Subject: Tote robot for our rack aisles

We store spare parts in totes and want robots to fetch them. We need 200 battery-powered robots a year that take totes out of the racks with a lifting fork. Each should carry five more on storage levels of its own.

Totes measure up to 540 x 400 mm, 350 mm high, and weigh up to 30 kg. They stand with a short side to the aisle, flush with the rack face and 40 mm apart. Each rests on its long edges, over a free channel 240 mm wide and 80 mm high. Their undersides lie 500 to 3,000 mm above the floor, on both sides of aisles 900 mm wide.

The robot must turn round at crossings within a 1,700 mm circle and pass under sprinklers at 4,000 mm. It works on a mezzanine, so it may weigh 500 kg empty at most. At the fire doors the slope changes by up to 3 %.

It should travel at 1.3 m/s or more. Bringing a tote from shelf to storage level may take 20 seconds, with 1 m of lift between them. It must run six hours on a charge. Our 48 V docks have contacts centred 82 mm above the floor, and printed floor codes mark the routes. The halls are dry, so IP20 is enough. EN ISO 3691-4 applies. A worn drive wheel must be changed where the robot stands, without a hoist.

A special-machine builder with its own sheet-metal shop will make it. Its machines and coating baths take pieces up to 2 m long, and tooling for the whole product may cost 80,000 euros. We aim at a build cost of 35,000 euros per robot.

---

**What the aisle and the totes demand**

A tote drawn onto the fork has its inner end 253 mm beyond the turning axis. To set it flush in a rack 450 mm from the aisle's middle, it must travel 450 + 253 = 703 mm. I set 720 mm.

Laden mass is 440 + 6 x 30 = 620 kg. The worst tipping case is a tote held out sideways, with its centre 737 mm from the robot's middle. The castors support the robot 287 mm out at worst, so the tote tips with 30 x 9.81 x 0.45 = 132 Nm. The empty robot resists with 440 x 9.81 x 0.287 = 1,239 Nm.

**Where the six totes go**

| Option | Verdict |
|---|---|
| Fork fixed sideways | Serves one side; the robot would have to turn round in a 900 mm aisle |
| Driven rollers on each level | Five more drives to buy and wire |
| Turning fork ahead of the mast, plain ledges behind | Chosen |

Stored totes reach back between the mast's columns, so the turning fork sets the length. Its axis lies 335 mm ahead of the drive axle and it sweeps 351 mm, which takes 686 mm. With the rim round it, that gives a 1,500 mm base. Both ends are arcs about the drive axle, so it turns within its own length.

The fork passes totes between two columns 512 mm apart. Each level is a pair of ledges with 232 mm open between them, and the 200 mm plate sinks through with 16 mm a side. The tightest level, the top one, leaves 434 mm for a tote, after a 30 mm lift.

**Getting under a tote**

Clamping arms would have to work in the 40 mm gaps. A flat plate uses the free channel, and the lift makes the pick-up stroke.

A single slide needs 720 mm of stroke plus 197 mm over its guide blocks. That 917 mm would sweep at least 459 mm, more than half the aisle. Two stages of 360 mm fit in a fork that sweeps 351 mm. One belt drives the middle stage, and a second doubles the plate's travel. The moving stack is 200 mm wide and 40 mm deep.

The middle stage is 12 mm steel, because aluminium would bend three times as far. The tote loads each outer lower guide block with about 600 N: 294 x (465 + 152) / 152 / 2.

**A three-metre lift from two-metre pieces**

A 25 mm screw 3 m long whirls near 350 rpm. At 20 mm lead it would need 1,500 rpm for 0.5 m/s. Two steel-cord belts on one shaft lift both sides together.

The columns part at 2,010 mm, so the longer length is 1,830 mm. They are aluminium extrusions of about 6.5 kg/m. The same section in steel would add some 80 kg and break the mass limit. Steel tracks take the rollers.

**Keeping the wheels down and the nose stiff**

Four castors carry the corners. The drive wheels sit on sprung rockers with 10 mm of travel each way. A 3 % change of slope needs 0.03 x 588 / 2 = 8.8 mm.

The spring gives 51.5 N/mm x 30 mm = 1,545 N, or 1,545 x 198 / 310 = 987 N at the wheel. Stopping at 1.2 m/s² takes 620 x 1.2 = 744 N, a friction of 0.38. With both wheels 8.8 mm down at a fire door, the springs have relaxed and it is 0.46. Running downhill into the dip adds 620 x 9.81 x 0.015 = 91 N, which makes it 0.52. The tyre's grip on the hall floor must be measured; if it is less, the stopping ramp must be gentler.

An 80 mm gearmotor on the axle would reach down through the upper floor plate, just where the nose needs it. The motors therefore sit behind and drive by belt.

Between the wheels the floor is two 10 mm plates with two upright bars. With 2 kN on the front castors, the bars see about 60 MPa at the axle.

**What each axis needs and gets**

| Axis | Needed | Rated |
|---|---|---|
| Wheels, 1 m/s² laden, 2 % rolling drag | 742 N; briefly 924 N up a 3 % slope | 2 x 32 Nm / 0.075 m = 853 N; peak 1,707 N |
| Lift, about 125 kg at 1 m/s² | 1,351 N | 1,690 N |
| Turn, 90° in 2 s | about 6 Nm plus friction | 65 Nm |
| Reach, 720 mm in 1.7 s | about 75 N plus seals | 350 N |

All are bought 48 V servo gearmotors with brakes.

**Pieces and how they are made**

| Family | Material | Process and what it asks |
|---|---|---|
| Floor, bulkheads, carriage | S235 | Laser-cut, bent, welded; bearing seats machined after welding |
| Rockers | S235 | Laser-cut; both hub seats bored in one set-up |
| Ledges, uprights, lids | S235 sheet | Laser-cut, bent, coated |
| Columns | 6061-T6 | Extruded, sawn, drilled |
| Tracks | C45 | Sawn bright bar and angle |
| Axles, shafts, gears | C45 | Turned; gears hobbed |
| Middle stage; lifting plate | S235; 6061-T6 | Laser-cut, then milled seats |
| Fork side panels and guides | 5052-H32 | Laser-cut, bent |
| Shells, fork deck, head cover | ABS | Vacuum-formed with draft, routed |
| Rest pads; camera hood | ABS; PA12 | Printed |

Injection moulds for shells 0.8 m long would take most of the tooling money. Vacuum forming needs only single-sided forms.

**Leads, eyes and stops**

Two flat cables reach the carriage through an energy chain in the right upright. One cable passes up through the slewing bearing and hangs in a loop, so no slip ring is needed. Column leads lie in closed ducts.

A camera reads floor codes at the turning centre. Two safety scanners look out about 188 mm above the floor. The rear one sees through a slit, which a steel liner closes off from battery and drives.

Small blind wedges remain beside the flanks. Rubber safety edges round the two ends alone would leave 1,151 mm of each flank bare, so both edges run on along the flanks and meet beside the drive axle.

**Building and servicing it**

1. Weld the chassis; fit castors, rockers and wheels.
2. Fit the lift gearmotor, lower columns and lift shaft, then the upper columns.
3. Lower the carriage in from above; fit the head and thread the belts.
4. Build up the fork.
5. Fit the electrics, then shells and ledges.

To change a wheel, the inner cheek and a small cover come off and the spring is slackened. Six screws free the wheel, which is drawn 38 mm inward and lifted out while the castors carry the robot.

**Check against the brief**

| Target | Verdict |
|---|---|
| Five stored totes and one on the fork, 30 kg each | Met in layout; load test to come |
| Channel 240 x 80 mm | Met: 200 x 70 mm, of which 30 mm is for the pick-up stroke |
| Undersides 500 to 3,000 mm | Met: plate top 430 to 3,366 mm |
| 900 mm aisle, both sides | Met: 804 mm over bumpers; the fork turns 95° each way |
| 1,700 mm circle; 4,000 mm height | Met: 1,500 and 3,580 mm |
| 500 kg | 440 kg estimated; to be weighed |
| 3 % change of slope | Met with new tyres: 8.8 of 10 mm. Wheels must be changed at 1.2 mm of tyre wear, or the rockers' slots lengthened |
| 1.3 m/s | Met by gearing: 1.5 m/s |
| 20 s transfer | About 15 s: four strokes 6.8, two turns 4, lift 2.5, pick and place 1.5; to be tested |
| Six hours | Not shown: 48 V x 35 Ah allows 280 W on average, and laden travel at 1.3 m/s takes 158 W at the wheels alone. The duty's draw is to be worked out, then tested |
| Dock contacts; floor codes | Met: contacts at 82 mm, camera at the centre |
| IP20; EN ISO 3691-4 | IP20 to be tested; the standard not yet met, see the open points |
| Wheel change without a hoist | Met: the castors carry the robot, and the wheel weighs 2 kg |
| Pieces up to 2 m | Met: longest machined or coated piece 1,830 mm |
| 200 a year; tooling; build cost | Not costed; served by formed shells, laser-cut steel, plain ledges and bought drives. Quotes must be added up before release |

These weak spots remain:

- The fork tip sags an estimated 6 mm at full reach.
- Fully laden, with the fork out at the top, the robot may tip at about 10°. Travel is therefore blocked while the fork is out.
- The turning fork clears the carriage by only about 4 mm. Weld distortion and the fork's tilt under load have still to be set against that.
- The lower lift buffers have 18 mm of room and need an estimated 16 mm at full speed. This stays open until the maker's load curve is in; if it shows more, firmer buffers are needed.
- Long sheet edges are brushed by hand, which costs labour.

Open points, not yet in the model that follows:

- The turning speed isn't settled. Someone standing in a blind wedge beside a flank could be caught as the robot turns, unless it stops within the safety edge's give. Each degree per second moves the flank's ends outward at 576 x π / 180 = 10 mm/s. Before release the edge's give after it switches and the robot's stopping time must be measured and the speed limit set from them, which may cost time at crossings.
- The aisle leaves (900 - 804) / 2 = 48 mm beside the robot, where EN ISO 3691-4 asks for 500 mm if people may be there. The buyer must say whether people can be kept out while robots run; the zones and the risk assessment depend on it.

design.py (build123d, millimetres) builds the pieces and their assembly, and ends with product, the parts list, where each made piece names the folder of its shop programs. Its other words: bodies: what moves as one, the first standing still; joins: how the copies of a body hold; joints: a tree, each at 0 in the pose drawn; stops: copies that meet at the end of a range; couples: gears, screws, belts and cables; rolls: how it runs on the floor; springs: their two ends; cables: drawn only; order: each copy with the way it comes from, and how far; show: about six seconds of the product at work; along: threaded on before the wire is fixed; carries: the load of its use; yearly: how many are made in a year; spec: the ratings, loads, sizes and flows of such a product; drives: what moves each axis; tools: tool points with their payload. Part 1 of 7:

FILE: design.py
"""Case-handling warehouse robot with a lifting fork and five storage levels.

x points forward (the fork end), y to the robot's left, z up; the origin lies on the floor under the middle of the drive axle.
Base and mast pieces are drawn about that origin, carriage pieces about the fork's level, fork pieces about the turning axis.
"""

import math
from functools import cache

from build123d import *


SIDES = (1, -1)  # left, right

# Metric fasteners: ISO 273 medium holes, ISO 261 coarse pitches
CLEARANCE = {3: 3.4, 4: 4.5, 5: 5.5, 6: 6.6, 8: 9, 10: 11, 12: 13.5, 14: 15.5, 16: 17.5}
PITCH = {3: 0.5, 4: 0.7, 5: 0.8, 6: 1, 8: 1.25, 10: 1.5, 12: 1.75, 14: 2, 16: 2}
CAP_HEAD = {3: 5.5, 4: 7, 5: 8.5, 6: 10, 8: 13, 10: 16, 12: 18}  # ISO 4762
COUNTERBORE = {3: 6.5, 4: 8, 6: 11, 8: 15}
SOCKET = {3: 2.5, 4: 3, 5: 4, 6: 5, 8: 6, 10: 8, 12: 10}
NUTS = {  # across flats, height of the hexagon, and of a nylon insert's collar over it
    "ISO4032 M6": (10, 5.2, 0), "ISO4032 M8": (13, 6.8, 0), "ISO4035 M12x1": (18, 6, 0), "ISO7040 M8": (13, 6.8, 2.4), "ISO4032 M12": (18, 10.8, 0), "ISO7040 M16": (24, 14.8, 4.8),
}
SUNK_HEAD = 2.24  # ISO 10642: head diameter over thread diameter
WASHERS = {"ISO7089 M6": (6.4, 12, 1.6), "ISO7089 M14": (15, 28, 2.5)}  # bore, outside, thickness
PANEL_HOLE, PANEL_THREAD = 22.3, 22  # IEC 60947-5-1 control devices
CLINCH_HOLE = 5.4  # for an M4 self-clinching nut
LEAD_IN, PILOT_PLAY = 0.5, 0.5  # the play is that of a laser-cut hole round a gearbox's pilot
EDGE_BREAK = 0.3  # on cut edges that a hand meets
SLIP_FIT, SEAT_K6, SEAT_N7 = 0.03, 0.01, 0.02  # a shaft in a hub is smaller, under a bearing's inner ring larger, and the outer ring's seat smaller

# Base shells
SHELL_WALL = 3
GROUND_CLEARANCE, FLOOR_T = 25, 10
FLOOR = GROUND_CLEARANCE + FLOOR_T  # top of the chassis floor
HEM = 0.5  # a shell's lower edge stands so far over the plate under it
BASE_RADIUS, BASE_HALF, BASE_CORNER = 741, 393, 91  # both ends are arcs about the axle
SKIRT_LEAN = 2
RIM_TOP, RIM_BEVEL = 115, 25
BODY_TOP, BODY_INSET, BODY_BEVEL = 410, 7, 22
BLEND, EDGE_ROUND, ROOF_DRAFT = 12, 7, 2
CHEEK_TOP_X, CHEEK_FOOT_X, CHEEK_ROUND = -28, 95, 55
CHEEK_Y, CHEEK_REAR_X, CHEEK_SEAM_Y = 307, -102, 317
FRONT_SEAM_X, TAIL_SEAM_Y, SEAM = 115, 250, 1
HAUNCH_TOP, HAUNCH_X = 185, (-398, -330)  # the skirt rises under the scanner slit
SLIT_Z, SLIT_HALF, SLIT_END_X, SLIT_INSET, SLIT_LEAN, SLIT_LIP = 188, 17, -398, 29, 8, 4
TAIL_EDGE_X = -666
MAST_NOTCH_X = -356
HUMP_RADIUS, HUMP_Z, HUMP_Y, HUMP_ROUND, HUMP_DRAFT = 90, 88, 272, 12, 4
WELL_RADIUS, WELL_STEP, WELL_NECK = 650, (446, CHEEK_Y), (506, 245)
POD_AT, POD_TURN, POD_SIZE, POD_ROUND, POD_TOP = (603, 322), 45, (96, 86), 20, 143
POD_FOOT, POD_WINDOW = 85, (74, 66)
BUMPER_Z, BUMPER_PROUD, BUMPER_LEAD_X = (39, 59), 9, 418
LIGHT_W, LIGHT_T, FRONT_LIGHT_ANGLE, FRONT_LIGHT_SWEEP = 20, 4, 14.7, 14.5
TAIL_LIGHT_Z, TAIL_LIGHT_Y = 282, (258, 368)
HATCH_AT, HATCH_SIZE, HATCH_GAP, HATCH_ROUND, HATCH_T = (-465, 295), (128, 76), 1.5, 6, 1.5
HATCH_FRAME, MAGNET_PITCH = 12, 116
SPEAKER_AT, SPEAKER_SIZE = (-399, 103), (46, 8)
STOP_HEAD, STOP_DISC, BEZEL = (34, 24), (60, 1), (29, 6)
BUTTON_BODY, PANEL_NUT, PANEL_SEAL = 26, (27, 4), (-0.3, 1.2)  # the nut squeezes a fifth out of the seal
REAR_STOP_AT = (-555, -316)
PANEL_AT, PANEL_SIZE, PANEL_T, PANEL_PITCH = (-467, -320), (100, 56), 2, 44
LEAD_HOLE = 7  # for the leads of lights and bumpers
CHARGE_WINDOW, CHARGE_Z = (110, 26), 82
SLIT_OPENING, SLIT_OPEN_X = 26, {1: -360, -1: -622}  # the slit is open from the left side round the tail into the right corner, and lined with steel
SLIT_ENDS = {1: -165, -1: SLIT_END_X}  # on the left it runs on, closed, so that the rear scanner sees along that side
SCANNER_NOTCHES, NOTCH_ROUND = (((-659, -608), (94, 213)), ((-659, -584), (163, 213))), 10  # in the left shell's skirt and lips, where that scanner stands out
TAIL_DEVICE_ANGLE, TAIL_DEVICE_Z, TAIL_POSTS = 11, 330, [(s * 33, 245) for s in SIDES]  # the brake release button and the charging socket; the tail shell's lower screws

# Head cover
HEAD_X, HEAD_HALF, HEAD_Z, HEAD_WALL, HEAD_DRAFT = (-361, -100), 313, (3380, 3580), 2.5, 1
HEAD_ROUND, HEAD_EDGE = 12, 6
HEAD_DIP, HEAD_DIP_Y = 18, (135, 160)
HEAD_NOTCH_Y, HEAD_NOTCH_TOP = (230, 300), 3545

# Fork, about its turning axis and the underside of its bottom plate
FORK_X, FORK_Z = 335, 1083
DECK_TOP, DECK_WALL, DECK_DRAFT, DECK_ROUND, DECK_EDGE = 83, 3, 2, 16, 7
NOSE_X, NOSE_HALF, NOSE_SHOULDER = 322, 124, (210, 234)
LIP_TOP, LIP_X, LIP_HALF = 107, 291, 112
DECK_HALF, DECK_REAR_X, CHANNEL_HALF = 266, -287, 102
DECK_TONGUE = ((-225, 160), (-262, 158))
DECK_POSTS = [(x, s * y) for x, y in ((-255, 132), (-90, 195), (155, 195), (232, 150)) for s in SIDES]
GUIDE_X, GUIDE_Y, GUIDE_TOP, GUIDE_T = (-225, 215), (232, 270), 138, 2
FLARE_X, FLARE_ANGLE = -90, 11
LOAD_STOP_X, LOAD_STOP_Y, LOAD_STOP_T, LOAD_STOP_H, LOAD_STOP_FLAT = (253, 298), 124, 15, 44, 22
LOAD_STOP_SCREWS = [(x, s * LOAD_STOP_Y) for s in SIDES for x in (262, 282)]
LOAD_SENSOR_X, LOAD_SENSOR_Z = -44, 106
LOAD_LEAD_AT, LOAD_SENSOR = (LOAD_SENSOR_X + 70, 244), (84, 20, 20)
PAD_X, PAD_Y, PAD_LENGTH = (-140, 161), (102, 147), 74
PAD_T, PAD_RAMP = 4, (12, 3)  # they lie 7 under a tote on the plate, and are ramped at both ends
SENSOR_SLOT, LOAD_SENSOR_PITCH = (40, 12), 70
GUIDE_HOLE_X, GUIDE_HOLE, LIP_HOLE_X, LIP_HOLE = 160, 7, 305, 5
RUB_STRIP_Z, RUB_STRIP_T, RUB_STRIP_X = (118, 132), 3, (-220, 205)
GUIDE_TOP_SCREWS = [(-68, 252), (175, 252)]
GUIDE_FOOT_SCREWS, GUIDE_FOOT_Y, GUIDE_TAB = [(x, 257) for x in (-190, 0, 180)], 246, ((-80, 205), 264)

# Timing belts: pitch, width, back outside the pitch line, land inside it, tooth depth, half tooth at root and tip (HTD, ISO 13050)
HTD8, HTD5, HTD3 = (8, 20, 1.55, 0.69, 3.2, 2.8, 1.4), (5, 15, 1.17, 0.57, 1.9, 1.7, 0.9), (3, 9, 0.8, 0.38, 1.1, 1.05, 0.55)
FLANGE_T, BELT_PLAY, TOOTH_PLAY = 1.5, 1, 0.15
KEYS = {14: (5, 5, 3), 20: (6, 6, 3.5), 25: (8, 7, 4)}  # DIN 6885: width, height and depth in the shaft, by shaft size
KEY_L, AXLE_KEY_L, LONG_KEY_L = 20, 25, 50

# Chassis
FLOOR_INSET, PLATE_T, BULKHEAD_T, BRACKET_T, PLATE_ROUND = 8, 8, 5, 3, 6
FLOOR_TOOLING_HOLES = [(x, 0) for x in (-500, 200)]  # by these the floor is held while its edges are broken
CASTOR_AT, CASTOR_H, CASTOR_D, CASTOR_TRAIL, CASTOR_PLATE, CASTOR_PITCH, CASTOR_WELL = (570, 305), 72, 50, 18, (80, 5), 62, 110
CASTOR_RACE, CASTOR_PIN, CASTOR_WHEEL_Y, BRIDGE_SIZE = (58, 6), 10, (6, 22), (120, 84)
WHEEL_NOTCH, WHEEL_DRAW, BELT_NOTCH = (72, 240), 38, (-125, 350)  # a wheel is drawn so far inward off its axle, and lifted out
NOTCH_COVER, NOTCH_COVER_SCREWS = ((-92, 92), (237, 271)), [(x, 254) for x in (-82, 82)]
DOUBLER_T, DOUBLER_HALF, DOUBLER_WINDOW = 10, 268, ((330, 600), (-200, 200))  # a second plate from the mast's box to the nose; the floor is open under its front
PLUG_WELDS, PLUG_WELD = [(x, y) for x in (-50, 60, 170, 270) for y in (-210, -100, 100, 210)], (50, 20)
FOOT_X, FOOT_Y, FOOT_TOP = (-392, -104), (304, 312), 403
MOTOR_WINDOW = ((-231, -135), (45, 160))
REAR_BULKHEAD_X, REAR_FLANGE_X, BULKHEAD_SHOULDER = -385, -322, 17
REAR_WINDOWS = (((-72, 72), (190, 370)), ((90, 225), (225, 370)), ((-225, -90), (225, 370)))
FRONT_BULKHEAD_X, FRONT_FLANGE_X, FRONT_FLANGE_HALF, FRONT_CABLE_Z = -106, -186, 255, 58
FLANGE_NOTCH = (-150, 115)
SEAT_Z, SEAT_Y, SEAT_T = 170, 250, 10
STAND_X, STAND_KNEE, STAND_TOP, STAND_HOLE = (-283, -165), (140, 195), 315, 50
SPRING_BRACKET, GUSSET_SIZE = (56, 370), (54, 48)
RAIL_X, RAIL_Y, RAIL_SECTION = (106, CASTOR_AT[0] - BRIDGE_SIZE[0] / 2), 336, (40, 60, 4)
KEEL_X, KEEL_Y, KEEL_SECTION = (FRONT_BULKHEAD_X, 86), 184, (12, 28)
SHELL_BLOCK, SHELL_SCREW_H = (16, 16, 40), 31  # depth, width, height; the screws stand just over the bumpers
SIDE_BLOCK_X, FRONT_BLOCK_X, CHEEK_BLOCK_X, ROOF_BLOCK_X, TAIL_BLOCK_ANGLE = (-560, -372, 92), (180, 460), (-95, 96), -368, 17  # clear of the ways of rockers, tray and battery
TAIL_BRACKET_X, TAIL_BRACKET_HALF, TAIL_BRACKET_FOOT, TAIL_BRACKET_TOP = -658, 110, -695, (-688, 70)
TAIL_BRACKET_SCREWS, TAIL_BRACKET_WINDOW, KEY_HOLE = [(-680, 90), (-680, -90)], ((-60, 60), (265, 360)), 11
SLIT_WALL_LINE = [(-350, 358), (-580, 335), (-614, 301), (-614, -343)]  # its face lies just outside the rear scanner's 270 degrees
SLIT_PLATE_INSET, SLIT_TONGUE_INSET, SLIT_PLATE_GAP = 34, 7, 2
CONDUIT, CONDUIT_X, CONDUIT_TOP = (16, 2, 32), (150, 83), 320  # diameter, wall and bend; its mouth in the side rail, and its corner

# Dark covers of the base
COVER_T, LINER_T = 2, 1.5
LID_RADIUS, LID_HALF, LID_SEAM_X, HOUSING_HALF = 707, 256, -353, 236
HOUSING_CREST_X, HOUSING_KNEE = -107, (-76, 266)
LID_SCREWS = [(x, s * y) for x, y in ((-676, 55), (-364, 215)) for s in SIDES]
HOUSING_SCREWS, HOUSING_FOOT_X, HOUSING_TAB_Y = [(-338, s * 215) for s in SIDES], -48, 160
INFILL_OUTLINE = [(238, 36), (303, 36), (303, 400), (278, 400), (278, 257), (238, 257)]  # the carriage sinks into its notch as the buffers give
INFILL_SCREWS = [(270, 100), (270, 200)]
STEP_X, STEP_HALF, STEP_TOP = 93, 200, 75
STEP_SCREW_X, STEP_WINDOW = (-60, 70), (96, 100)
HOOD_FOOT, HOOD_CREST, HOOD_TOP, HOOD_WALL, HOOD_SLOT = (69, 64), (43, 40), 122, 2.5, (-5, 96, 62, 26)
HOOD_SCREWS, HOOD_BOSS = [(s * 57, 0) for s in SIDES], (8, 2.3, 12)
FLOOR_WINDOW = 60

# Wheel drives
WHEEL_D, WHEEL_Y, WHEEL_WEB_Y, TYRE_T = 150, (282, 327), (290, 298), 15
AXLE_FLANGE, WHEEL_CIRCLE, WHEEL_PILOT_L = (70, 8), 56, 6
AXLE_Z, AXLE_D, COLLAR_D = WHEEL_D / 2, 25, 32
BEARING_OD, BEARING_W, BEARING_RING = 52, 15, 33.6  # 6205
ROCKER_Y, ROCKER_SINK, ROCKER_SLOPE, ROCKER_SWING = (336, 348), 4, 6, 1.85  # the swing gives the wheel 10 up and 10 down
ROCKER_OUTLINE = [(48, 27, 40), (48, 123, 40), (-60, 123, 20), (-84, 150, 6), (-225, 150, 40), (-358, 138, 40), (-358, 45, 40), (-70, 45, 20), (-40, 27, 20)]
HUB_D, HUB_L, HUB_LIP, HUB_FLANGE, HUB_CIRCLE, HUB_SHOULDER = 62, 42, 2, (92, 8), 77, 46
WHEEL_TEETH, MOTOR_TEETH, WHEEL_BELT_TEETH = 36, 24, 76
PULLEY_BOSS = 1
PIVOT_AT, PIVOT_THREAD, PIVOT_PILOT, PIVOT_SHOULDER = (-310, 90), (16, 30), 20, (44, 19)
END_WASHER_T, END_THREAD = 5, 13
SPRING_X, SPRING_OD, SPRING_WIRE, SPRING_FITTED, SPRING_FREE, SPRING_COILS = -112, 46, 7, 90, 120, 8  # about 1,070 N on each wheel, which leaves all four castors loaded
ROCKER_TOP, SPRING_SEAT = 150, (48, 6, 31, 8)
JACK_THREAD, JACK_TRAVEL, JACK_SOCKET = 12, 36, (12.5, 5)  # with the jack screw out, the spring goes in at its free length
ROCKER_STOP_AT, ROCKER_STOP = (-118, 88), (28, 36, 4, 20)  # diameter of its foot; diameter and thickness of its flange; diameter of its shank
THRUST_T, THRUST_PLAY, STOP_WASHER = 1.5, 0.2, (37, 13, 3)
MOTOR_CLOCK = 11  # the gearmotor is turned so that a key reaches its four screws past the pulley and the belt
BELT_TAKE_UP = 3  # the length that a slot gives for tensioning

# Mast
COLUMN_X, COLUMN_Y, COLUMN_WALL, COLUMN_ROUND = (-352, -132), (256, 304), 5, 2
BOX_FRONT_X, RAIL_SEAT_X, RAIL_WALL = -262, (-148.5, -134.5), 4  # the rail's two faces that the tracks lie on
MAST_JOINT_Z, MAST_TOP = 2010, 3535
CORE_SIZE, CORE_PITCH, CORE_ROWS, FOOT_CORE_Z = (70, 16, 160), 46, (30, 120), 265  # each plate is drawn against one wall of the box
RAIL_PORT, RAIL_DOWEL, DOWEL_DEPTH = 7.6, (8, 40), 21  # an extruded port, reamed at the joint
TRACK_T, TRACK_W, TRACK_LEGS, WEB_PAD = 3, 30, (20, 40), (-167, 1.5)  # a flat in a seat before the rail, and an angle behind it on a pad of the web
TRACK_Z, TRACK_GAP = (280, 3500), 1  # they are parted at the columns' joint
TRACK_SCREW_Y, TRACK_PITCH, TRACK_HOLES = 280, 240, (4.2, 5.5)  # beside the rollers' way; the screw at the joint locates a track, and the rail grows past the others
LEVELS = (555, 1105, 1655, 2300, 2850)
MAST_SCREW_X, MAST_SCREW_DROP, ACCESS_HOLE = (-329, -303), 26, 15
TIE_Z, TIE_SECTION = (2143, 3334), (60, 40, 7, 14)
UPRIGHT_X, UPRIGHT_Y, UPRIGHT_TOP, UPRIGHT_T = (-140, -52), (280, 315), 2000, 3
UPRIGHT_HEEL = ((-140, 560), (-320, 462))
UPRIGHT_FOOT, UPRIGHT_SCREWS, UPRIGHT_RETURN, UPRIGHT_KNEE = (-112, 345), [(-298, 372), (-140, 372)], 24, 412
CAP_X, CAP_Y, CAP_H, CAP_WALL = (-356, -46), (278, 319), 60, 4
CAP_POCKET_X, CAP_LID_X, CAP_SCREW = -258, -90, (-96, 1990)
SIDE_STOP_AT, SIDE_STOP_BOSS = (-245, 1237), (62, 32, 36)
SIDE_STOP_PITCH = 49
HEAD_SCREW_X, HEAD_SPACERS = (-329, -141), ((3404, 6), (3519, 4))
HEAD_PLATE_FRONT, HEAD_WINDOW = -116, ((-317, -160), (-170, 170))
EYE_BOLT_AT = (-280, 225)  # with the head cover off, two M12 eye bolts lift the robot
CABLE_NOTCH = ((-250, -190), 26)

# Storage ledges, with z from the level
LEDGE_X, LEDGE_Y, LEDGE_T, LEDGE_LIP = (-655, -104), (116, 234), 2, 20
LEDGE_WALL_H, LEDGE_WALL_Y, LEDGE_FLARE, LEDGE_WALL_END = 110, 255, (28, 55), (-382, -357)
LEDGE_NOSE = (14, 45)  # length and slope of the lip that keeps a tote on when the robot brakes
LEDGE_ARM_X, LEDGE_ARM_Y, LEDGE_ARM_SECTION = (-645, -112), 231, (20, 30, 2)
LEDGE_BLOCK = (60, 44)

# Lift
LIFT_X, LIFT_SHAFT_Z, LIFT_CENTRES, LIFT_TEETH, LIFT_BELT_Y = -224, 255, 3200, 26, 276.5
LIFT_RANGE = (-746, 2190)  # plate top from 430 to 3366
LIFT_SHAFT_HALF, SHAFT_HOLE, LIFT_HUB = 350, 40, (44, 12)
LIFT_BOX, LIFT_BOX_CIRCLE = 110, 100
YOKE_SIZE, YOKE_GAP, YOKE_FOOT, YOKE_BRIDGE, TENSION_PITCH, IDLER_PIN, PIN_PRESS = (50, 38, 80), 26, 20, 20, 28, 12, 0.03
GUARD_W, GUARD_Y, GUARD_Z, GUARD_TAB, GUARD_PITCH = 50, 260, (282, 324), 22, 30
UNIT_BOLT, NUT_PLATE_X, NUT_PLATE_TOP, NUT_PLATE_T, NUT_PLATE_MOUTH = 14, (-244, -172), 322, 10, 76
NUT_PLATE_CORNER = 30  # cut off where the lower roller block comes down as the buffers give
BUFFER_AT, BUFFER_SIZE = (-134, 239), (30, 30, 8, 20)  # diameter, height, thread, stud
LIMIT_SENSOR_AT, SENSOR_L, SENSING_GAP, SENSOR_HOLE = (-166, 222), 50, 2, 12.5
SENSOR_ANGLE, SENSOR_LEAD = (36, 30, 144, 18, 4), 100  # a cheek passes the sensor so far before its buffer; from 520 mm/s the lift stops in 87

# Carriage, with z from the fork's level
CHEEK_PLATE_Y, CARRIAGE_X, CARRIAGE_Z, ARM_TOP = (239, 251), (-229, -14, 564), (-60, 232), -10
GUSSET = ((10, 79), (68, ARM_TOP))
ROLLER_D, ROLLER_W, ROLLER_NECK, ROLLER_THREAD, ROLLER_SIDE_PLATE, ROLLER_PLAY = 35, 16, 7, 12, 1.5, 0.05
RAIL_PLAY, ROLLER_THROW, ROLLER_SHIM = 0.2, 1, (16, 2)  # the play is set by the front rollers' eccentrics and the side rollers' shims
ROLLER_Z, SIDE_ROLLER_Z = (-38, 210), (8, 165)
ROLLER_BLOCK_X, ROLLER_BLOCK_Y, ROLLER_BLOCK_H, ROLLER_BLOCK_PITCH = (-185.5, -175.5), 294, 36, 20  # of 10 mm flat, to pass the lift idler's flanges
LIFT_CLAMP_Z, LIFT_CLAMP_SIZE, LIFT_CLAMP_PITCH, LIFT_CLAMP_T, LIFT_CLAMP_FIXING = 88, (112, 41, 8), (46, 31), 16, 36
CLAMP_NOTCH = (-198, 120)  # the closed clamp passes through the cheek here
SHAFT_NOTCH = (-198, 20)  # front and height; it clears the lift shaft and the pulley's hub as the buffers give
CROSS_TUBE_X, CROSS_TUBE_SECTION = (-30, 145, 549), (30, 50, 3)
CARRIAGE_COVER_HOLE, CARRIAGE_COVER_SCREW_Y = 320, 200
CABLE_COVER_X, CABLE_COVER_Y, CABLE_COVER_Z = (-92, -12), 270, (-50, 245)
CABLE_HOLE, CABLE_ENTRY_Z, CABLE_EXIT = 14, 172, (15, -35)

# Energy chain in the right upright
CHAIN_SECTION, CHAIN_ROOM, CHAIN_RADIUS, CHAIN_Y = (15, 16.5), (10.5, 10), 28, 294.5  # height and width, outside and inside
CHAIN_END, CHAIN_SCREW_PITCH = (30, 11), 12  # an end link's length, and how far its foot lies from its middle
CHAIN_EAR, CHAIN_EAR_W = 14, 10  # the moving end is screwed on by an ear, so far toward the carriage
CHAIN_FIXED_Z, CHAIN_LUG_Z, CHAIN_LOOP_Z = 1935, 125, 830  # where it hangs from the upright and from the carriage; the middle of its bend
CHAIN_CABLE = 3.5  # thickness of its two flat cables, which bend at eight times that

# Fork turn
SLEW_BORE, SLEW_OD, SLEW_H, SLEW_PITCH, SLEW_CIRCLES, SLEW_SCREWS, SLEW_SINK = 80, 165, 22, 124, (97, 148), 10, (9.5, 5.4)
SLEW_RECESS, SLEW_PLAY = 2, 0.15  # the recess centres the bearing, and is cut with the gearmotor's seat after welding
MODULE, RING_TEETH, PINION_TEETH, BACKLASH, GEAR_Z = 2, 100, 20, 0.1, (-28, -12)
GEAR_HUB, GEAR_BORE, SPIGOT_H, PINION_HUB, PINION_ANGLE = 116, 64, 4, (34, 18), 144
TURN_RANGE, LIMIT_RADIUS, LIMIT_ANGLE, LIMIT_POST, POST_THREAD = 95, 145, 104, (20, 32), 15
TURN_DRIVE_AT = (-110, -150)

# Fork stages
BOTTOM_T, PLATE_X, PLATE_HALF, PLATE_Z = 8, (-308, 287), 100, (85, 93)
PLATE_SLOT = (-239, 36, 14)
GRIP_STRIP, GRIP_STRIP_Y = (570, 12, 1), 92  # black rubber on the plate's edges keeps a tote from sliding
STROKE = 360  # of each stage
SLIDE_RAIL_X, SLIDE_RAIL, SLIDE_H, SLIDE_BLOCK, SLIDE_HOLES, SLIDE_PLAY = (-305, 285), (12, 8), 13, (45.4, 27, 10), (20, 20), 0.1  # miniature size 12, long blocks
RAIL_HOLE_X, BLOCK_THREAD = [-285 + 25 * k for k in range(23)], 3.5
RAIL_SCREW_X = RAIL_HOLE_X[::3]
UPPER_RAIL_Y, LOWER_RAIL_Y, BLOCK_X = 78, 36, (-272, -120)  # at full stroke each rail still runs 22 past its inner block
SEAT_DEPTH, SEAT_SPARE, BLOCK_SEAT_END = 1.5, 2, -88  # milled seats; on the left, rail and blocks lie against a shoulder
BLOCK_SINK, RAIL_SINKS = 3.5, (4.5, 2.5)  # of the screws' heads
TOOLING_HOLES = [(x, 0) for x in (-210, -10, 190)]  # by these the middle stage is held on the mill
STAGE_T, STAGE_HALF, STAGE_IDLER_X, STAGE_TEETH, STAGE_PIN, SHIM_T = 12, 97, (-290, 274), 26, 5, 1
IDLER_FORK = (8, 26, 8, 50, 25, 14.4, 40)  # from the pin to the tip and to the seat; base; width of the base, of the legs, between them; screw pitch
STAGE_CLAMP_X, STAGE_CLAMP_SIZE, STAGE_CLAMP_PITCH, STAGE_PACKER_T = (233.5, -183.5), (33, 30, 4), (10.5, 22), 3
SADDLE_X, SADDLE_HALF, SADDLE_T, SADDLE_SCREW_X, DRIVER_HOLE = (-297, -76), 58, 10, (-240, -150, -88), 13
BEARER_W, BEARER_END_X, BEARER_SCREW_X = 12, 60, (-40, 45)
REACH_PULLEY_X, REACH_CENTRES, REACH_TEETH, REACH_BELT_Y, REACH_Z, REACH_HUB = -185, 470, 20, 76, 41, (26, 7)
REACH_CLAMP_X, REACH_CLAMP_SIZE, REACH_CLAMP_PITCH, REACH_PACKER_T = 230, (45, 33, 5), (30, 24), 5
MOTOR_ANGLE_Y, MOTOR_ANGLE, SMALL_ANGLE = 107, (62, 32, 64, 44, 4), (44, 42, 45, 18, 6)  # width, foot, height, screw pitch, thickness
STOP_LUG, STAGE_BUFFER = ((205, 235), -86, 20, 32, 16), (20, 15, 6, 18)
PLATE_DOG, PLATE_BUFFER = (116, 8, 32), (8, 13, 3, 6)  # width, thickness, and the slot over the belt's clamp
PLATE_STOP, PLATE_STOP_Y, PLATE_STOP_PITCH, PLATE_BUFFER_H = (22, 25, 8), 50, 14, 4.5
IDLER_BLOCK_X, IDLER_BLOCK_Y, IDLER_BLOCK_H = (-38, 26), (-23, 32), (12, 40)  # from the reach belt's idler; the height of its base and of its upright
IDLER_BLOCK_SCREWS = [(x, 22) for x in (-29, 17)]
JACK_BLOCK, JACK_BLOCK_GAP, JACK_PITCH, JACK_FIXING, BELT_JACK_L = (16, 46, 12), 10, 32, 13, 35  # a jack screw pushes on each side of the belt
FORK_CAMERA_X, PLATE_SENSOR_Y, SIGHT_HOLE, REACH_DRIVE_AT = -282, 13, 10, (85, 185)
CABLE_BRIDGE, CABLE_BRIDGE_Y, CABLE_BRIDGE_SCREW_Y = ((78, 114), 9, 14, 1.5), (56, 98), 91  # inside width and height, feet, thickness
FEED_CLIPS_AT, FEED_LEG_Y, FEED_LOOP_Z = ((-74, -66), (49, 0)), -25, -230  # the fork's feed hangs in a loop between a clip under the carriage and one on the fork

# Servo gearmotors: frame, gearbox length, motor length, brake length, pilot, bolt circle, its thread, shaft, shaft length
WHEEL_SERVO = (80, 85, 95, 35, 50, 90, 6, 20, 39.5)
LIFT_SERVO = (80, 0, 125, 35)
TURN_SERVO = (60, 65, 65, 30, 40, 52, 5, 14, 46)
REACH_SERVO = (60, 78, 65, 30, 40, 52, 5, 14, 40)  # its motor lies at a right angle
ENCODER_L, PILOT_H, SHOULDER_H, SHOULDER_STEP = 20, 3, 14, 8

# Electrics
PLUG, POWER_PLUG, STUD_BOOT, PLUG_GAP = (14, 10, 10), (22, 26, 20), (18, 18, 20), 4  # for signals and up to 15 A; for up to 6 mm2; over an M8 stud for one core of 16 mm2
TRAY_X, TRAY_HALF, TRAY_TOP, TRAY_FOOT, TRAY_T = (-650, -392), 232, 212, 259, 4
TRAY_SCREWS, TRAY_WINDOW = [(x, s * 249) for x in (-590, -420) for s in SIDES], (62, 62)
TRAY_NOTCH = (-608, 222)  # its legs end before the scanner slit's wall
BATTERY_X, BATTERY_SIZE, BATTERY_PLUG = -499, (216, 400, 150), (-583, -90)
BATTERY_SCREW, BATTERY_TAB_X, BATTERY_TAB_W = (-660, 160), -372, 40  # two runners, with a toe under the rear bulkhead and a screw behind the tray
UNITS = {  # length, width, height and small plugs of each cased unit
    "Servo drive": (130, 42, 90, 7), "Converter": (130, 40, 70, 7), "Computer": (130, 95, 55, 8), "Safety controller": (180, 45, 80, 19),
    "Contactor": (66, 50, 60, 1), "Fuse": (56, 30, 35, 0), "Logic fuse": (56, 30, 35, 2), "Distributor": (160, 50, 45, 2), "Charge relay": (76, 40, 45, 2),
    "Brake resistor": (150, 60, 30, 1), "Small drive": (100, 60, 30, 5), "Isolator": (64, 56, 50, 1), "Release unit": (80, 90, 90, 5),
    "Fork camera": (44, 30, 26, 1), "Fork sensor": (26, 14, 21, 1), "Home switch": (26, 14, 21, 1),
}
HEAVY_PORTS = {
    "Servo drive": [POWER_PLUG] * 2, "Charge relay": [POWER_PLUG] * 2, "Distributor": [POWER_PLUG] * 3 + [STUD_BOOT] * 2,
    **dict.fromkeys(("Contactor", "Fuse", "Isolator"), [STUD_BOOT] * 2),
}
EAR, EAR_T, DEVICE_THREAD = 12, 3, 8
SERVO_DRIVES_AT = {"lift": (-472, 75), "left": (-472, 125), "right": (-472, 175)}
TRAY_UNITS = {"Converter": (-472, -75, 0), "Computer": (-472, -165, 0), "Safety controller": (-592, 47, 90), "Contactor": (-600, -200, 0), "Fuse": (-600, -158, 0),
              "Logic fuse": (-540, 0, 90), "Charge relay": (-495, 0, 90)}
RESISTOR_AT, ISOLATOR_AT, DISTRIBUTOR_AT, RELEASE_UNIT_AT = (-278, -130), (-270, 295), (265, 295), (-457, 316)
FLOOR_CAMERA, CONTACTS, CONTACT_PITCH, PILOT_CONTACT = (48, 36, 32), (100, 20, 84), 70, 6
SCANNER, SCANNER_Z, SCANNER_SCREWS = (60, 66, 35), 104, (40, 20)  # width, height of the body and of the window
SCANNER_ANGLE, SCANNER_ANGLE_X = (56, 48, 54, 36, 4), -6  # the rear scanner stands out at the left corner, across from the front one
MOUNT_WALL, MOUNT_FOOT, MOUNT_ROOF, MOUNT_SCREWS = 10, (23, 10), 13, (-46, 18)
BOARD_T, BOARD_MARGIN = 1.6, 5
STOP_BOARD_AT, STOP_BOARD_SIZE = (-603, 184), (84, 72)
FORK_BOARD_AT, FORK_BOARD_SIZE = (30, -175), (110, 70)
BEND_RADIUS, RAIL_LANE_Z = 3.6, 84  # of the cables; the radius in diameters
BULKHEAD_GROMMET, GROMMET_LIP, GROMMET_BARB = (20, 15), 2, 0.7  # hole and bore
CLIP_PAD, CLIP_SIZE, CLIP_BORE = (28, 1), (13, 5, 12), 10
CLIP_RISE, HEEL_CLIP_AT, CHEEK_CLIP_X = 6, (-220, 360), 60  # the cable's height over the face; the nose's leads are tied to the uprights' heels, and the carriage's cable to its cheek
DUCT, DUCT_X, DUCT_LENGTHS = (12, 16, 1), -240, {"Long duct": 775, "Short duct": 665}  # width, depth and wall; they lie on the columns' webs
DUCT_BEND, DUCT_LOW_Z = (25, 35, 236), 360  # its radius, its leg on the web, and its mouth, which lies past the belt and the carriage's cheek
DUCT_FEET = {"Long duct": [(1, 420), (1, 1195), (-1, 420)], "Short duct": [(1, 2015), (1, 2680), (-1, 1275)]}  # open at the mast's joint and the side stop button
SOCKET_H = 7  # JST XH, upright
STOP_SOCKETS = {
    "supply": (-26, -29), "controller": (6, -29),
    "rear stop": (-16, 29), "front stop": (0, 29), "side stop": (16, 29),
    "left tail light": (-35, 18), "right tail light": (-35, 8), "left front light": (-35, -2), "right front light": (-35, -12),
}
FORK_SOCKETS = {"supply": (-36, 28), "camera": (-19, 28), "tote sensor": (-3, 28), "left load sensor": (25, 28), "right load sensor": (39, 28)}

# Oval flanged bearing unit UCFL205 of the lift shaft
UNIT_A = 130  # length of the flange
UNIT_W = 68  # width of the flange
UNIT_E = 99  # bolt spacing
UNIT_HOLE = 16  # bolt hole
UNIT_G = 14  # flange thickness
UNIT_HUB = 27  # height of the housing
UNIT_I = 16  # height of the bearing's middle
UNIT_BORE = 25  # shaft diameter
UNIT_SEAT = 52  # ball seat of the insert
UNIT_B = 34.1  # inner ring's length
UNIT_SHORT = 14.3  # inner ring from the middle to its short end
UNIT_BO = 17  # insert's outer ring width
UNIT_RIM = 33.7  # inner ring's outside
UNIT_GRUB = 6  # two grub screws, 120 degrees apart
UNIT_KEY = 3  # hexagon key for them
UNIT_END = 5  # grub screws from the long end

# Hexagon standoff M3 x 10 of the boards
POST_M = 3  # both threads, major diameter
POST_PITCH = 0.5  # thread pitch
POST_L = 10  # length of the hexagon, the height that it gives
POST_STUD = 6  # stud length
POST_AF = 5.5  # width across flats
POST_DEPTH = 6  # female thread depth

# Rubber-lined P-clip 8 x 12 of the fork's feed
P_D = 8  # diameter of the cable that it holds
P_W = 12  # width of the steel band
P_T = 0.8  # thickness of the band
P_LINER = 1.5  # thickness of the rubber under the band
P_BEND = 1.5  # inner radius of the upper leg's bend
P_PLAY = 0.2  # between the legs
P_HOLE = 5.3  # screw hole
P_HX = 12.5  # from the cable's axis to the screw
P_END = 18.5  # from the cable's axis to the legs' end
P_RUN = 4.7  # straight rubber on the lower leg
P_ARC = 281  # how far the rubber goes round the loop
P_WIDE = 14.4  # width over the rubber


# ---------------------------------------------------------------- features that many pieces share

WAYS = {"+X": (1, 0, 0), "-X": (-1, 0, 0), "+Y": (0, 1, 0), "-Y": (0, -1, 0), "+Z": (0, 0, 1), "-Z": (0, 0, -1)}
FROM_BASE = (Align.CENTER, Align.CENTER, Align.MIN)
FROM_TOP = (Align.CENTER, Align.CENTER, Align.MAX)


def sin(degrees):
    return math.sin(math.radians(degrees))


def cos(degrees):
    return math.cos(math.radians(degrees))


def tan(degrees):
    return math.tan(math.radians(degrees))


def middle(span):
    return (span[0] + span[1]) / 2


def length(span):
    return span[1] - span[0]


def grid(centre, dx, dy):
    return [(centre[0] + i * dx / 2, centre[1] + j * dy / 2) for i in (-1, 1) for j in (-1, 1)]


def ring(centre, d, count, first=0):
    return [(centre[0] + d / 2 * cos(first + 360 * k / count), centre[1] + d / 2 * sin(first + 360 * k / count)) for k in range(count)]


def both_sides(points):
    return [(x, s * y) for s in SIDES for x, y in points]


def spots(way, level, points):
    """Places on a face that looks along way and lies at level; points hold the other two coordinates."""
    k = "XYZ".index(way[1])
    return [Location(Plane((*p[:k], level, *p[k:]), x_dir=(0, 1, 0) if k == 0 else (1, 0, 0), z_dir=WAYS[way])) for p in points]


def outward(side):
    return "+Y" if side > 0 else "-Y"


def inward(side):
    return outward(-side)


def across(side, x, y, z, turn=0):
    """A place on the left or right side whose z points outward and whose y points up, turned nose down by turn."""
    return Pos(x, side * y, z) * Rot(0, turn, 0) * Location(Plane((0, 0, 0), x_dir=(-side, 0, 0), z_dir=(0, side, 0)))


def side_plane(y):
    """The plane of x and z at y; it looks toward -y."""
    return Plane.XZ.offset(-y)


def block(xs, ys, zs, mode=Mode.ADD):
    with Locations((middle(xs), middle(ys), middle(zs))):
        Box(abs(length(xs)), abs(length(ys)), abs(length(zs)), mode=mode)


def rod(d, zs, mode=Mode.ADD):
    with Locations((0, 0, middle(zs))):
        Cylinder(d / 2, abs(length(zs)), mode=mode)


def patch(xs, ys, radius=0, mode=Mode.ADD):
    with Locations((middle(xs), middle(ys))):
        if radius:
            RectangleRounded(abs(length(xs)), abs(length(ys)), radius, mode=mode)
        else:
            Rectangle(abs(length(xs)), abs(length(ys)), mode=mode)


def drill(places, d, depth):
    with Locations(*places):
        Cylinder(d / 2, depth, align=FROM_TOP, mode=Mode.SUBTRACT)


def tap_blind(places, m, depth):
    """Thread to depth, over a core hole that runs three pitches further."""
    core, floor = m - PITCH[m], depth + 3 * PITCH[m]
    drill(places, m, depth)
    drill(places, core, floor)
    with Locations(*[at * Pos(0, 0, -floor) for at in places]):
        Cone(0, core / 2, core / 2 / tan(59), align=FROM_TOP, mode=Mode.SUBTRACT)


def countersink(places, m, depth):
    drill(places, CLEARANCE[m], depth)
    with Locations(*places):
        Cone(CLEARANCE[m] / 2, SUNK_HEAD * m / 2, (SUNK_HEAD * m - CLEARANCE[m]) / 2, align=FROM_TOP, mode=Mode.SUBTRACT)


def break_rims(places, d):
    with Locations(*places):
        Cone(d / 2, d / 2 + EDGE_BREAK, EDGE_BREAK, align=FROM_TOP, mode=Mode.SUBTRACT)


def shifted(points, by):
    """A run of straight lines, moved to its left."""
    ways = [(Vector(*b) - Vector(*a)).normalized() for a, b in zip(points, points[1:])]
    normals = [Vector(-w.Y, w.X) for w in ways]
    pairs = zip([normals[0], *normals], [*normals, normals[-1]])
    return [tuple(Vector(*p) + (a + b) * (by / (1 + a.dot(b))))[:2] for p, (a, b) in zip(points, pairs)]


def rounded(corners):
    """A face through corners (x, y) or (x, y, radius)."""
    area = sum(a[0] * b[1] - b[0] * a[1] for a, b in zip(corners, [*corners[1:], corners[0]]))
    with BuildSketch() as face:
        Polygon(*[c[:2] for c in (corners if area > 0 else corners[::-1])], align=None)
        for x, y, radius in (c for c in corners if len(c) > 2 and c[2]):
            fillet(face.vertices().sort_by_distance((x, y, 0))[0], radius)
    return face.sketch


def bent(points, t, radius=None):
    """The section of a sheet of thickness t that is bent along points, with that inside radius; the metal lies left of the line."""
    radius, other = radius or t, shifted(points, t)
    left = [None, *[(b[0] - a[0]) * (c[1] - b[1]) > (b[1] - a[1]) * (c[0] - b[0]) for a, b, c in zip(points, points[1:], points[2:])], None]
    near = [(*p, 0 if turn is None else radius + t * turn) for p, turn in zip(points, left)]
    far = [(*p, 0 if turn is None else radius + t * (not turn)) for p, turn in zip(other, left)]
    return rounded(near + far[::-1])


def prism(section, axis, span, mode=Mode.ADD):
    """Extrudes a section along X (drawn in y, z), Y (drawn in x, z) or Z (drawn in x, y) over span."""
    low, high = sorted(span)
    plane = {"X": Plane.YZ.offset(low), "Y": side_plane(high), "Z": Plane.XY.offset(low)}[axis]
    extrude(plane * section, amount=high - low, dir=plane.z_dir, mode=mode)


def turned(profile):
    """Revolves a half section (radius, z) about Z."""
    revolve(Plane.XZ * rounded(profile), axis=Axis.Z)


def break_edges(sheet, t, size):
    """Chamfers the cut edges on both faces of the sheet that is being built."""
    if size:
        chamfer([e for e in creases(sheet.part, -FAR) if abs(e.length - t) > 1e-3], size)


def mirror_of(piece):
    """The same piece for the other side."""
    with BuildPart() as other:
        mirror(piece, about=Plane.XZ)
    return other.part


def counterbore(places, m, sink, depth):
    drill(places, CLEARANCE[m], depth)
    drill(places, COUNTERBORE[m], sink)


def oblong(plane, size, radius, depth, mode=Mode.SUBTRACT):
    """A window or pad with round corners, from a plane along its normal."""
    with BuildSketch(plane) as outline:
        if 2 * radius < size[1]:
            RectangleRounded(*size, radius)
        else:
            SlotOverall(*size)
    extrude(outline.sketch, amount=depth, mode=mode)


def slots(places, width, depth):
    """Holes that are drawn out along x, for tensioning a belt."""
    for at in places:
        oblong(Plane(at), (width + BELT_TAKE_UP, width), width, -depth)


def panel(xs, ys, radius=0):
    """A rectangular face between these limits."""
    return rounded([(xs[0], ys[0], radius), (xs[1], ys[0], radius), (xs[1], ys[1], radius), (xs[0], ys[1], radius)])


def about(centre, size):
    return (centre - size / 2, centre + size / 2)


def hexagon(across_flats, zs, mode=Mode.ADD):
    with BuildSketch(Plane.XY.offset(min(zs))) as outline:
        RegularPolygon(across_flats / 2, 6, major_radius=False)
    extrude(outline.sketch, amount=abs(length(zs)), mode=mode)


def box_tube(section, axis, span):
    """A rectangular tube about the axis; its outside corners have one and a half walls' radius."""
    width, height, wall = section
    prism(panel(about(0, width), about(0, height), 1.5 * wall), axis, span)
    prism(panel(about(0, width - 2 * wall), about(0, height - 2 * wall), wall / 2), axis, span, Mode.SUBTRACT)


def key_place(d, z):
    """Where a parallel key lies in a shaft along Z; it points to +y."""
    return Location(Plane((0, d / 2 - KEYS[d][2], z), x_dir=(0, 0, 1), z_dir=(0, 1, 0)))


def keyseat(d, z, run=KEY_L):
    width, height, _ = KEYS[d]
    oblong(Plane(key_place(d, z)), (run, width), width, height)


def keyway_top(d):
    _, height, depth = KEYS[d]
    return d / 2 + height - depth + 0.3


def keyed_bore(d, zs):
    rod(d, zs, Mode.SUBTRACT)
    block(about(0, KEYS[d][0]), (0, keyway_top(d)), zs, Mode.SUBTRACT)


def pitch_radius(belt, teeth):
    return belt[0] * teeth / (2 * math.pi)


def pulley_width(belt):
    return belt[1] + 2 * (BELT_PLAY + FLANGE_T)


def belt_centres(belt, teeth, first, second):
    """The distance at which an endless belt lies on two pulleys."""
    spare = belt[0] * (teeth - (first + second) / 2)
    step = pitch_radius(belt, first) - pitch_radius(belt, second)
    return (spare + math.sqrt(spare**2 - 8 * step**2)) / 4


# ---------------------------------------------------------------- places that follow from the sizes

FAR = 2 * BASE_RADIUS
HERE = Location()
UPSIDE_DOWN = Rot(180, 0, 0)
CARRIAGE = Pos(0, 0, FORK_Z)
FORK = Pos(FORK_X, 0, FORK_Z)

CASTORS = [(end * CASTOR_AT[0], side * CASTOR_AT[1]) for end in SIDES for side in SIDES]
BRIDGE_TOP = CASTOR_H + PLATE_T
DOUBLER_TOP = FLOOR + DOUBLER_T
KEEL_TOP = DOUBLER_TOP + KEEL_SECTION[1]
STAND_Y = (LIFT_BOX / 2, LIFT_BOX / 2 + PLATE_T)
FRONT_FLANGE_Z = FORK_Z + LIFT_RANGE[0] + CARRIAGE_Z[0] - BUFFER_SIZE[1]
ROOF_BLOCK_Z = BODY_TOP - (FOOT_Y[1] - TAIL_SEAM_Y) * tan(ROOF_DRAFT) - SHELL_WALL
SLIT_EDGES = about(SLIT_Z, SLIT_OPENING)
CONDUIT_Y, CONDUIT_Z = (centre + size / 2 - RAIL_SECTION[2] - CONDUIT[0] / 2 for centre, size in zip((RAIL_Y, FLOOR + RAIL_SECTION[1] / 2), RAIL_SECTION))
CONDUIT_LINE = [*[(x, CONDUIT_Z) for x in CONDUIT_X], (CONDUIT_X[1] + (CONDUIT_TOP - CONDUIT_Z) * (CHEEK_TOP_X - CHEEK_FOOT_X) / (BODY_TOP - RIM_TOP), CONDUIT_TOP)]

HUB_SPIGOT = length(ROCKER_Y) + HUB_LIP
HUB_Y = (ROCKER_Y[1] + HUB_LIP - HUB_L, ROCKER_Y[1] + HUB_LIP)
PIVOT_HUB_Y = (ROCKER_Y[0] - HUB_LIP, ROCKER_Y[0] - HUB_LIP + HUB_L)
WHEEL_BELT_Y = HUB_Y[1] + PULLEY_BOSS + pulley_width(HTD8) / 2
PULLEY_FACE_Y = WHEEL_BELT_Y + pulley_width(HTD8) / 2
WHEEL_CENTRES = belt_centres(HTD8, WHEEL_BELT_TEETH, WHEEL_TEETH, MOTOR_TEETH)
AXLE_AT = (0, AXLE_Z)
MOTOR_AT = (-WHEEL_CENTRES * cos(ROCKER_SLOPE), AXLE_Z + WHEEL_CENTRES * sin(ROCKER_SLOPE))
MOTOR_SCREWS = ring(MOTOR_AT, WHEEL_SERVO[5], 4, 45 + MOTOR_CLOCK)
AXLE_END = PULLEY_FACE_Y - LEAD_IN - HUB_Y[0]
STOP_FLANGE_Y = ROCKER_Y[0] - THRUST_T - THRUST_PLAY / 2
STOP_END_Y = ROCKER_Y[1] + THRUST_T + THRUST_PLAY / 2
SPRING_Z = ROCKER_TOP + SPRING_SEAT[1]
SPRING_CAP_Z = SPRING_Z + SPRING_FITTED + SPRING_SEAT[1]
SPRING_BRACKET_Z = SPRING_CAP_Z + JACK_TRAVEL

MAST_FOOT_Z = SEAT_Z + SEAT_T
CORE_X = (COLUMN_X[0] + BOX_FRONT_X) / 2
HEAD_CORE_Z = MAST_TOP - CORE_SIZE[2] / 2
FOOT_SCREWS = grid((CORE_X, FOOT_CORE_Z), CORE_PITCH, CORE_ROWS[1])
CORE_SCREWS = grid((CORE_X, MAST_JOINT_Z), CORE_PITCH, CORE_ROWS[1]) + grid((CORE_X, HEAD_CORE_Z), CORE_PITCH, CORE_ROWS[1])
CAP_SCREWS = grid((CORE_X, MAST_JOINT_Z), CORE_PITCH, CORE_ROWS[0])
LEDGE_SCREWS = [(x, z - MAST_SCREW_DROP) for z in LEVELS for x in MAST_SCREW_X]
TIE_SCREWS = [(x, z) for z in TIE_Z for x in MAST_SCREW_X]
SIDE_STOP_SCREWS = [(SIDE_STOP_AT[0], z) for z in about(SIDE_STOP_AT[1], SIDE_STOP_PITCH)]
WEB_Y, BOX_Y = COLUMN_Y[1] - COLUMN_WALL, COLUMN_Y[0] + COLUMN_WALL
OUTER_CORE_Y, INNER_CORE_Y = WEB_Y - CORE_SIZE[1] / 2, BOX_Y + CORE_SIZE[1] / 2
CORES = [(OUTER_CORE_Y, FOOT_CORE_Z), (OUTER_CORE_Y, MAST_JOINT_Z), (INNER_CORE_Y, MAST_JOINT_Z), (INNER_CORE_Y, HEAD_CORE_Z)]
HOLDING_SCREWS = [(CORE_X, z - CORE_ROWS[0] / 2) for _, z in CORES[:2]]
PORT_AT = (middle(RAIL_SEAT_X), BOX_Y + RAIL_PORT / 2)
PAD_FACE_Y = WEB_Y - WEB_PAD[1]
TRACK_X = (RAIL_SEAT_X[0] - TRACK_T, RAIL_SEAT_X[1] + TRACK_T)  # the faces that the rear and the front rollers run on

TRACK_SPANS = {"Lower": (TRACK_Z[0], MAST_JOINT_Z - TRACK_GAP / 2), "Upper": (MAST_JOINT_Z + TRACK_GAP / 2, TRACK_Z[1])}
DUCT_Y, DUCT_TOP_Z = WEB_Y - DUCT[1] / 2, MAST_TOP - BUFFER_SIZE[1] - SENSOR_LEAD
CHAIN_FIXED_X = UPRIGHT_X[1] - UPRIGHT_T - CHAIN_END[1]
CHAIN_MOVING_X = CHAIN_FIXED_X - 2 * CHAIN_RADIUS
CHAIN_ENDS = [Pos(CHAIN_FIXED_X, -CHAIN_Y, CHAIN_FIXED_Z), CARRIAGE * Pos(CHAIN_MOVING_X, -CHAIN_Y, CHAIN_LUG_Z)]
CHAIN_SCREWS = [[(y, z) for z in about(CHAIN_END[0] / 2, CHAIN_SCREW_PITCH)] for y in (0, CHAIN_EAR)]  # of the fixed and the moving end

LIFT_AT, IDLER_AT = (LIFT_X, LIFT_SHAFT_Z), (LIFT_X, LIFT_SHAFT_Z + LIFT_CENTRES)
LIFT_RADIUS = pitch_radius(HTD8, LIFT_TEETH)
UNIT_SCREWS = [(LIFT_X, z) for z in about(LIFT_SHAFT_Z, UNIT_E)]
GUARD_SCREWS = [(x, GUARD_Z[1] + GUARD_TAB - CAP_HEAD[4]) for x in about(LIFT_X, GUARD_PITCH)]
TENSION_SCREWS = [(x, LIFT_BELT_Y) for x in about(LIFT_X, TENSION_PITCH)]
LIFT_CLAMP_X = LIFT_X + LIFT_RADIUS + HTD8[2]
REAR_ROLLERS, FRONT_ROLLERS = ([(face + way * (ROLLER_D / 2 + play), z) for z, play in zip(ROLLER_Z, (ROLLER_PLAY, RAIL_PLAY)[::way])] for face, way in zip(TRACK_X, (-1, 1)))
SIDE_ROLLER_Y = PAD_FACE_Y - TRACK_T - ROLLER_D / 2 - RAIL_PLAY
ROLLER_SEAT_Y = CHEEK_PLATE_Y[1] + ROLLER_SHIM[1]
ROLLER_BLOCK_SCREWS = [(middle(ROLLER_BLOCK_X), z) for level in SIDE_ROLLER_Z for z in about(level, ROLLER_BLOCK_PITCH)]
CLAMP_BLOCK_SCREWS = [(LIFT_CLAMP_X + LIFT_CLAMP_T / 2, z) for z in about(LIFT_CLAMP_Z, LIFT_CLAMP_FIXING)]
CARRIAGE_COVER_SCREWS = [(x, side * CARRIAGE_COVER_SCREW_Y) for x in CROSS_TUBE_X[::2] for side in SIDES]

SLEW_Z = CARRIAGE_Z[0] + PLATE_T
BEARING_PLATE_TOP = SLEW_Z + SLEW_RECESS
PINION_AT = ring((0, 0), MODULE * (RING_TEETH + PINION_TEETH), 1, PINION_ANGLE)[0]
LIMIT_POSTS = [(LIMIT_RADIUS * cos(LIMIT_ANGLE), side * LIMIT_RADIUS * sin(LIMIT_ANGLE)) for side in SIDES]
DOG_AT = (LIMIT_RADIUS, 0)
GEAR_SCREWS, SLEW_FIXINGS = (ring((0, 0), circle, SLEW_SCREWS) for circle in SLEW_CIRCLES)

UPPER_RAIL_Z = PLATE_Z[0] + SEAT_DEPTH
STAGE_TOP = UPPER_RAIL_Z - SLIDE_H + SEAT_DEPTH
STAGE_Z = (STAGE_TOP - STAGE_T, STAGE_TOP)
LOWER_RAIL_Z = STAGE_Z[0] + SEAT_DEPTH
SADDLE_TOP = LOWER_RAIL_Z - SLIDE_H + SEAT_DEPTH
BEARER_Y, BEARER_TOP = SADDLE_HALF - BEARER_W / 2, SADDLE_TOP - SADDLE_T
DECK_POST_H = DECK_TOP - DECK_WALL - BOTTOM_T
STAGE_RADIUS, REACH_RADIUS = pitch_radius(HTD3, STAGE_TEETH), pitch_radius(HTD5, REACH_TEETH)
SADDLE_SCREWS, BEARER_SCREWS = (both_sides([(x, BEARER_Y) for x in xs]) for xs in (SADDLE_SCREW_X, BEARER_SCREW_X))
LUG_SCREWS = [(x, STOP_LUG[1]) for x in about(middle(STOP_LUG[0]), STOP_LUG[4])]
REACH_CLAMP_SCREWS = grid((REACH_CLAMP_X, REACH_BELT_Y), *REACH_CLAMP_PITCH)
REACH_IDLER_X = REACH_PULLEY_X + REACH_CENTRES
IDLER_BLOCK_PLACE = Pos(REACH_IDLER_X, REACH_BELT_Y, BOTTOM_T)
JACK_BLOCK_PLACE = IDLER_BLOCK_PLACE * Pos(IDLER_BLOCK_X[0] - JACK_BLOCK_GAP - JACK_BLOCK[0] / 2, 0, 0)
JACK_BLOCK_SCREWS, BELT_JACKS = [(0, y) for y in about(0, JACK_FIXING)], [(y, JACK_BLOCK[2] / 2) for y in about(0, JACK_PITCH)]
# A plate stop's face lies at its origin and looks to +x; the first two meet the plate drawn in, the others at full reach.
PLATE_STOP_PLACES = [Pos(STAGE_CLAMP_X[0] - run + way * (STAGE_CLAMP_SIZE[0] / 2 + PLATE_BUFFER[1]), side * PLATE_STOP_Y, STAGE_TOP) * Rot(0, 0, 90 + way * 90)
                     for run, way in ((0, 1), (STROKE, -1)) for side in SIDES]
PLATE_STOP_SCREWS = [(-PLATE_STOP[0] / 2, y) for y in about(0, PLATE_STOP_PITCH)]
PLATE_BUFFER_SEAT = spots("+X", 0, [(0, PLATE_BUFFER_H)])[0]
CABLE_BRIDGE_SCREWS = [(x, CABLE_BRIDGE_SCREW_Y) for x in about(middle(CABLE_BRIDGE[0]), length(CABLE_BRIDGE[0]) + CABLE_BRIDGE[2] + 4 * CABLE_BRIDGE[3])]
FEED_CLIPS = [Pos(*FEED_CLIPS_AT[0], CARRIAGE_Z[0]) * Rot(0, 180, 0), Pos(*FEED_CLIPS_AT[1], BOTTOM_T) * Rot(0, 0, -90)]
FEED_CLIP_HOLES, P_RISE = [at * Pos(P_HX, 0, 0) for at in FEED_CLIPS], P_D / 2 + P_LINER + P_T
# An angle's upright face lies at its origin and looks to +y; its foot runs to -y.
MOTOR_ANGLE_PLACE = Pos(REACH_PULLEY_X, MOTOR_ANGLE_Y, BOTTOM_T)
SMALL_ANGLE_PLACES = [
    Pos(STOP_LUG[0][1] + STAGE_BUFFER[1], STOP_LUG[1], BOTTOM_T) * Rot(0, 0, 90),
    Pos(STOP_LUG[0][0] - STROKE - STAGE_BUFFER[1], STOP_LUG[1], BOTTOM_T) * Rot(0, 0, -90),
]

UNIT_PLACES = {
    "Servo drive": [Pos(*at, TRAY_TOP) for at in SERVO_DRIVES_AT.values()],
    **{name: [Pos(x, y, TRAY_TOP) * Rot(0, 0, turn)] for name, (x, y, turn) in TRAY_UNITS.items()},
    "Brake resistor": [Pos(*RESISTOR_AT, FLOOR) * Rot(0, 0, -90)],
    "Isolator": [Location(Plane((REAR_BULKHEAD_X, *ISOLATOR_AT), x_dir=(0, 0, 1), z_dir=(-1, 0, 0)))],
    "Distributor": [Location(Plane((REAR_BULKHEAD_X, *DISTRIBUTOR_AT), x_dir=(0, 0, -1), z_dir=(-1, 0, 0)))],
    "Small drive": [FORK * Pos(*TURN_DRIVE_AT, CARRIAGE_Z[0]) * UPSIDE_DOWN, FORK * Pos(*REACH_DRIVE_AT, BOTTOM_T)],
    "Fork camera": [FORK * Pos(FORK_CAMERA_X, 0, BOTTOM_T) * Rot(0, 0, 90)],
    "Fork sensor": [FORK * Pos(PLATE_SLOT[0], PLATE_SENSOR_Y, BOTTOM_T) * Rot(0, 0, 90)],
    "Home switch": [FORK * Pos(middle(STOP_LUG[0]), STOP_LUG[1], BOTTOM_T) * Rot(0, 0, -90)],
    "Release unit": [Pos(*RELEASE_UNIT_AT, FLOOR) * Rot(0, 0, 90)],
}


def ears(name, places=None):
    """Where the screws of a cased unit meet the face that carries it."""
    return [at * Pos(x, 0, 0) for at in places or UNIT_PLACES[name] for x in about(0, UNITS[name][0] + EAR)]


def in_fork(places):
    return [FORK.inverse() * at for at in places]


def angle_screws(size):
    _, foot, _, pitch, t = size
    return [(x, 2 * t - foot) for x in about(0, pitch)]


def track_screws(span, centre=0):
    """The screws of a length of track, evenly about its middle."""
    count = int(length(span) / TRACK_PITCH)
    return [(TRACK_SCREW_Y, centre + (k - count / 2) * TRACK_PITCH) for k in range(count + 1)]


def board_screws(at, size):
    return grid(at, size[0] - 2 * BOARD_MARGIN, size[1] - 2 * BOARD_MARGIN)


def block_screws(rail_y):
    return both_sides([spot for x in BLOCK_X for spot in grid((x, rail_y), *SLIDE_HOLES)])


def seats(y, width, end=FAR, spare=SEAT_SPARE):
    """The left and right seat of a pair of rails or blocks. The left one has the datum shoulder; the right is set parallel by running the stage."""
    near, far = y - width / 2, y + width / 2 + spare
    return [panel((-FAR, end), ys, PLATE_ROUND) for ys in ((near, far), (-far, SEAT_SPARE - near))]


SADDLE_SEATS, STAGE_BLOCK_SEATS = seats(LOWER_RAIL_Y, SLIDE_BLOCK[1], spare=SADDLE_HALF), seats(UPPER_RAIL_Y, SLIDE_BLOCK[1], BLOCK_SEAT_END)
STAGE_RAIL_SEATS, PLATE_SEATS = seats(LOWER_RAIL_Y, SLIDE_RAIL[0]), seats(UPPER_RAIL_Y, SLIDE_RAIL[0])


def mill_seats(faces, level, way):
    for face in faces:
        prism(face, "Z", (level, level - way * SEAT_DEPTH), Mode.SUBTRACT)


def rail_screws(rail_y):
    return both_sides([(x, rail_y) for x in RAIL_SCREW_X])


def stage_clamp_screws(x):
    return [(x + k * STAGE_CLAMP_PITCH[0], y) for k in (-1, 0, 1) for y in about(0, STAGE_CLAMP_PITCH[1])]


def lift_clamp_screws(y, z):
    return [(across_belt, z + k * LIFT_CLAMP_PITCH[0]) for k in (-1, 0, 1) for across_belt in about(y, LIFT_CLAMP_PITCH[1])]


def shell_blocks(side, xs):
    return [Pos(x, side * (BASE_HALF - SHELL_WALL), FLOOR) * Rot(0, 0, side * 90) for x in xs]


def shell_screws(blocks):
    """Where a block's screw meets the outside of the leaning shell: its head bears on its lower rim."""
    return [at * spots("+X", SHELL_WALL - (SHELL_SCREW_H - 4) * tan(SKIRT_LEAN), [(0, SHELL_SCREW_H)])[0] for at in blocks]
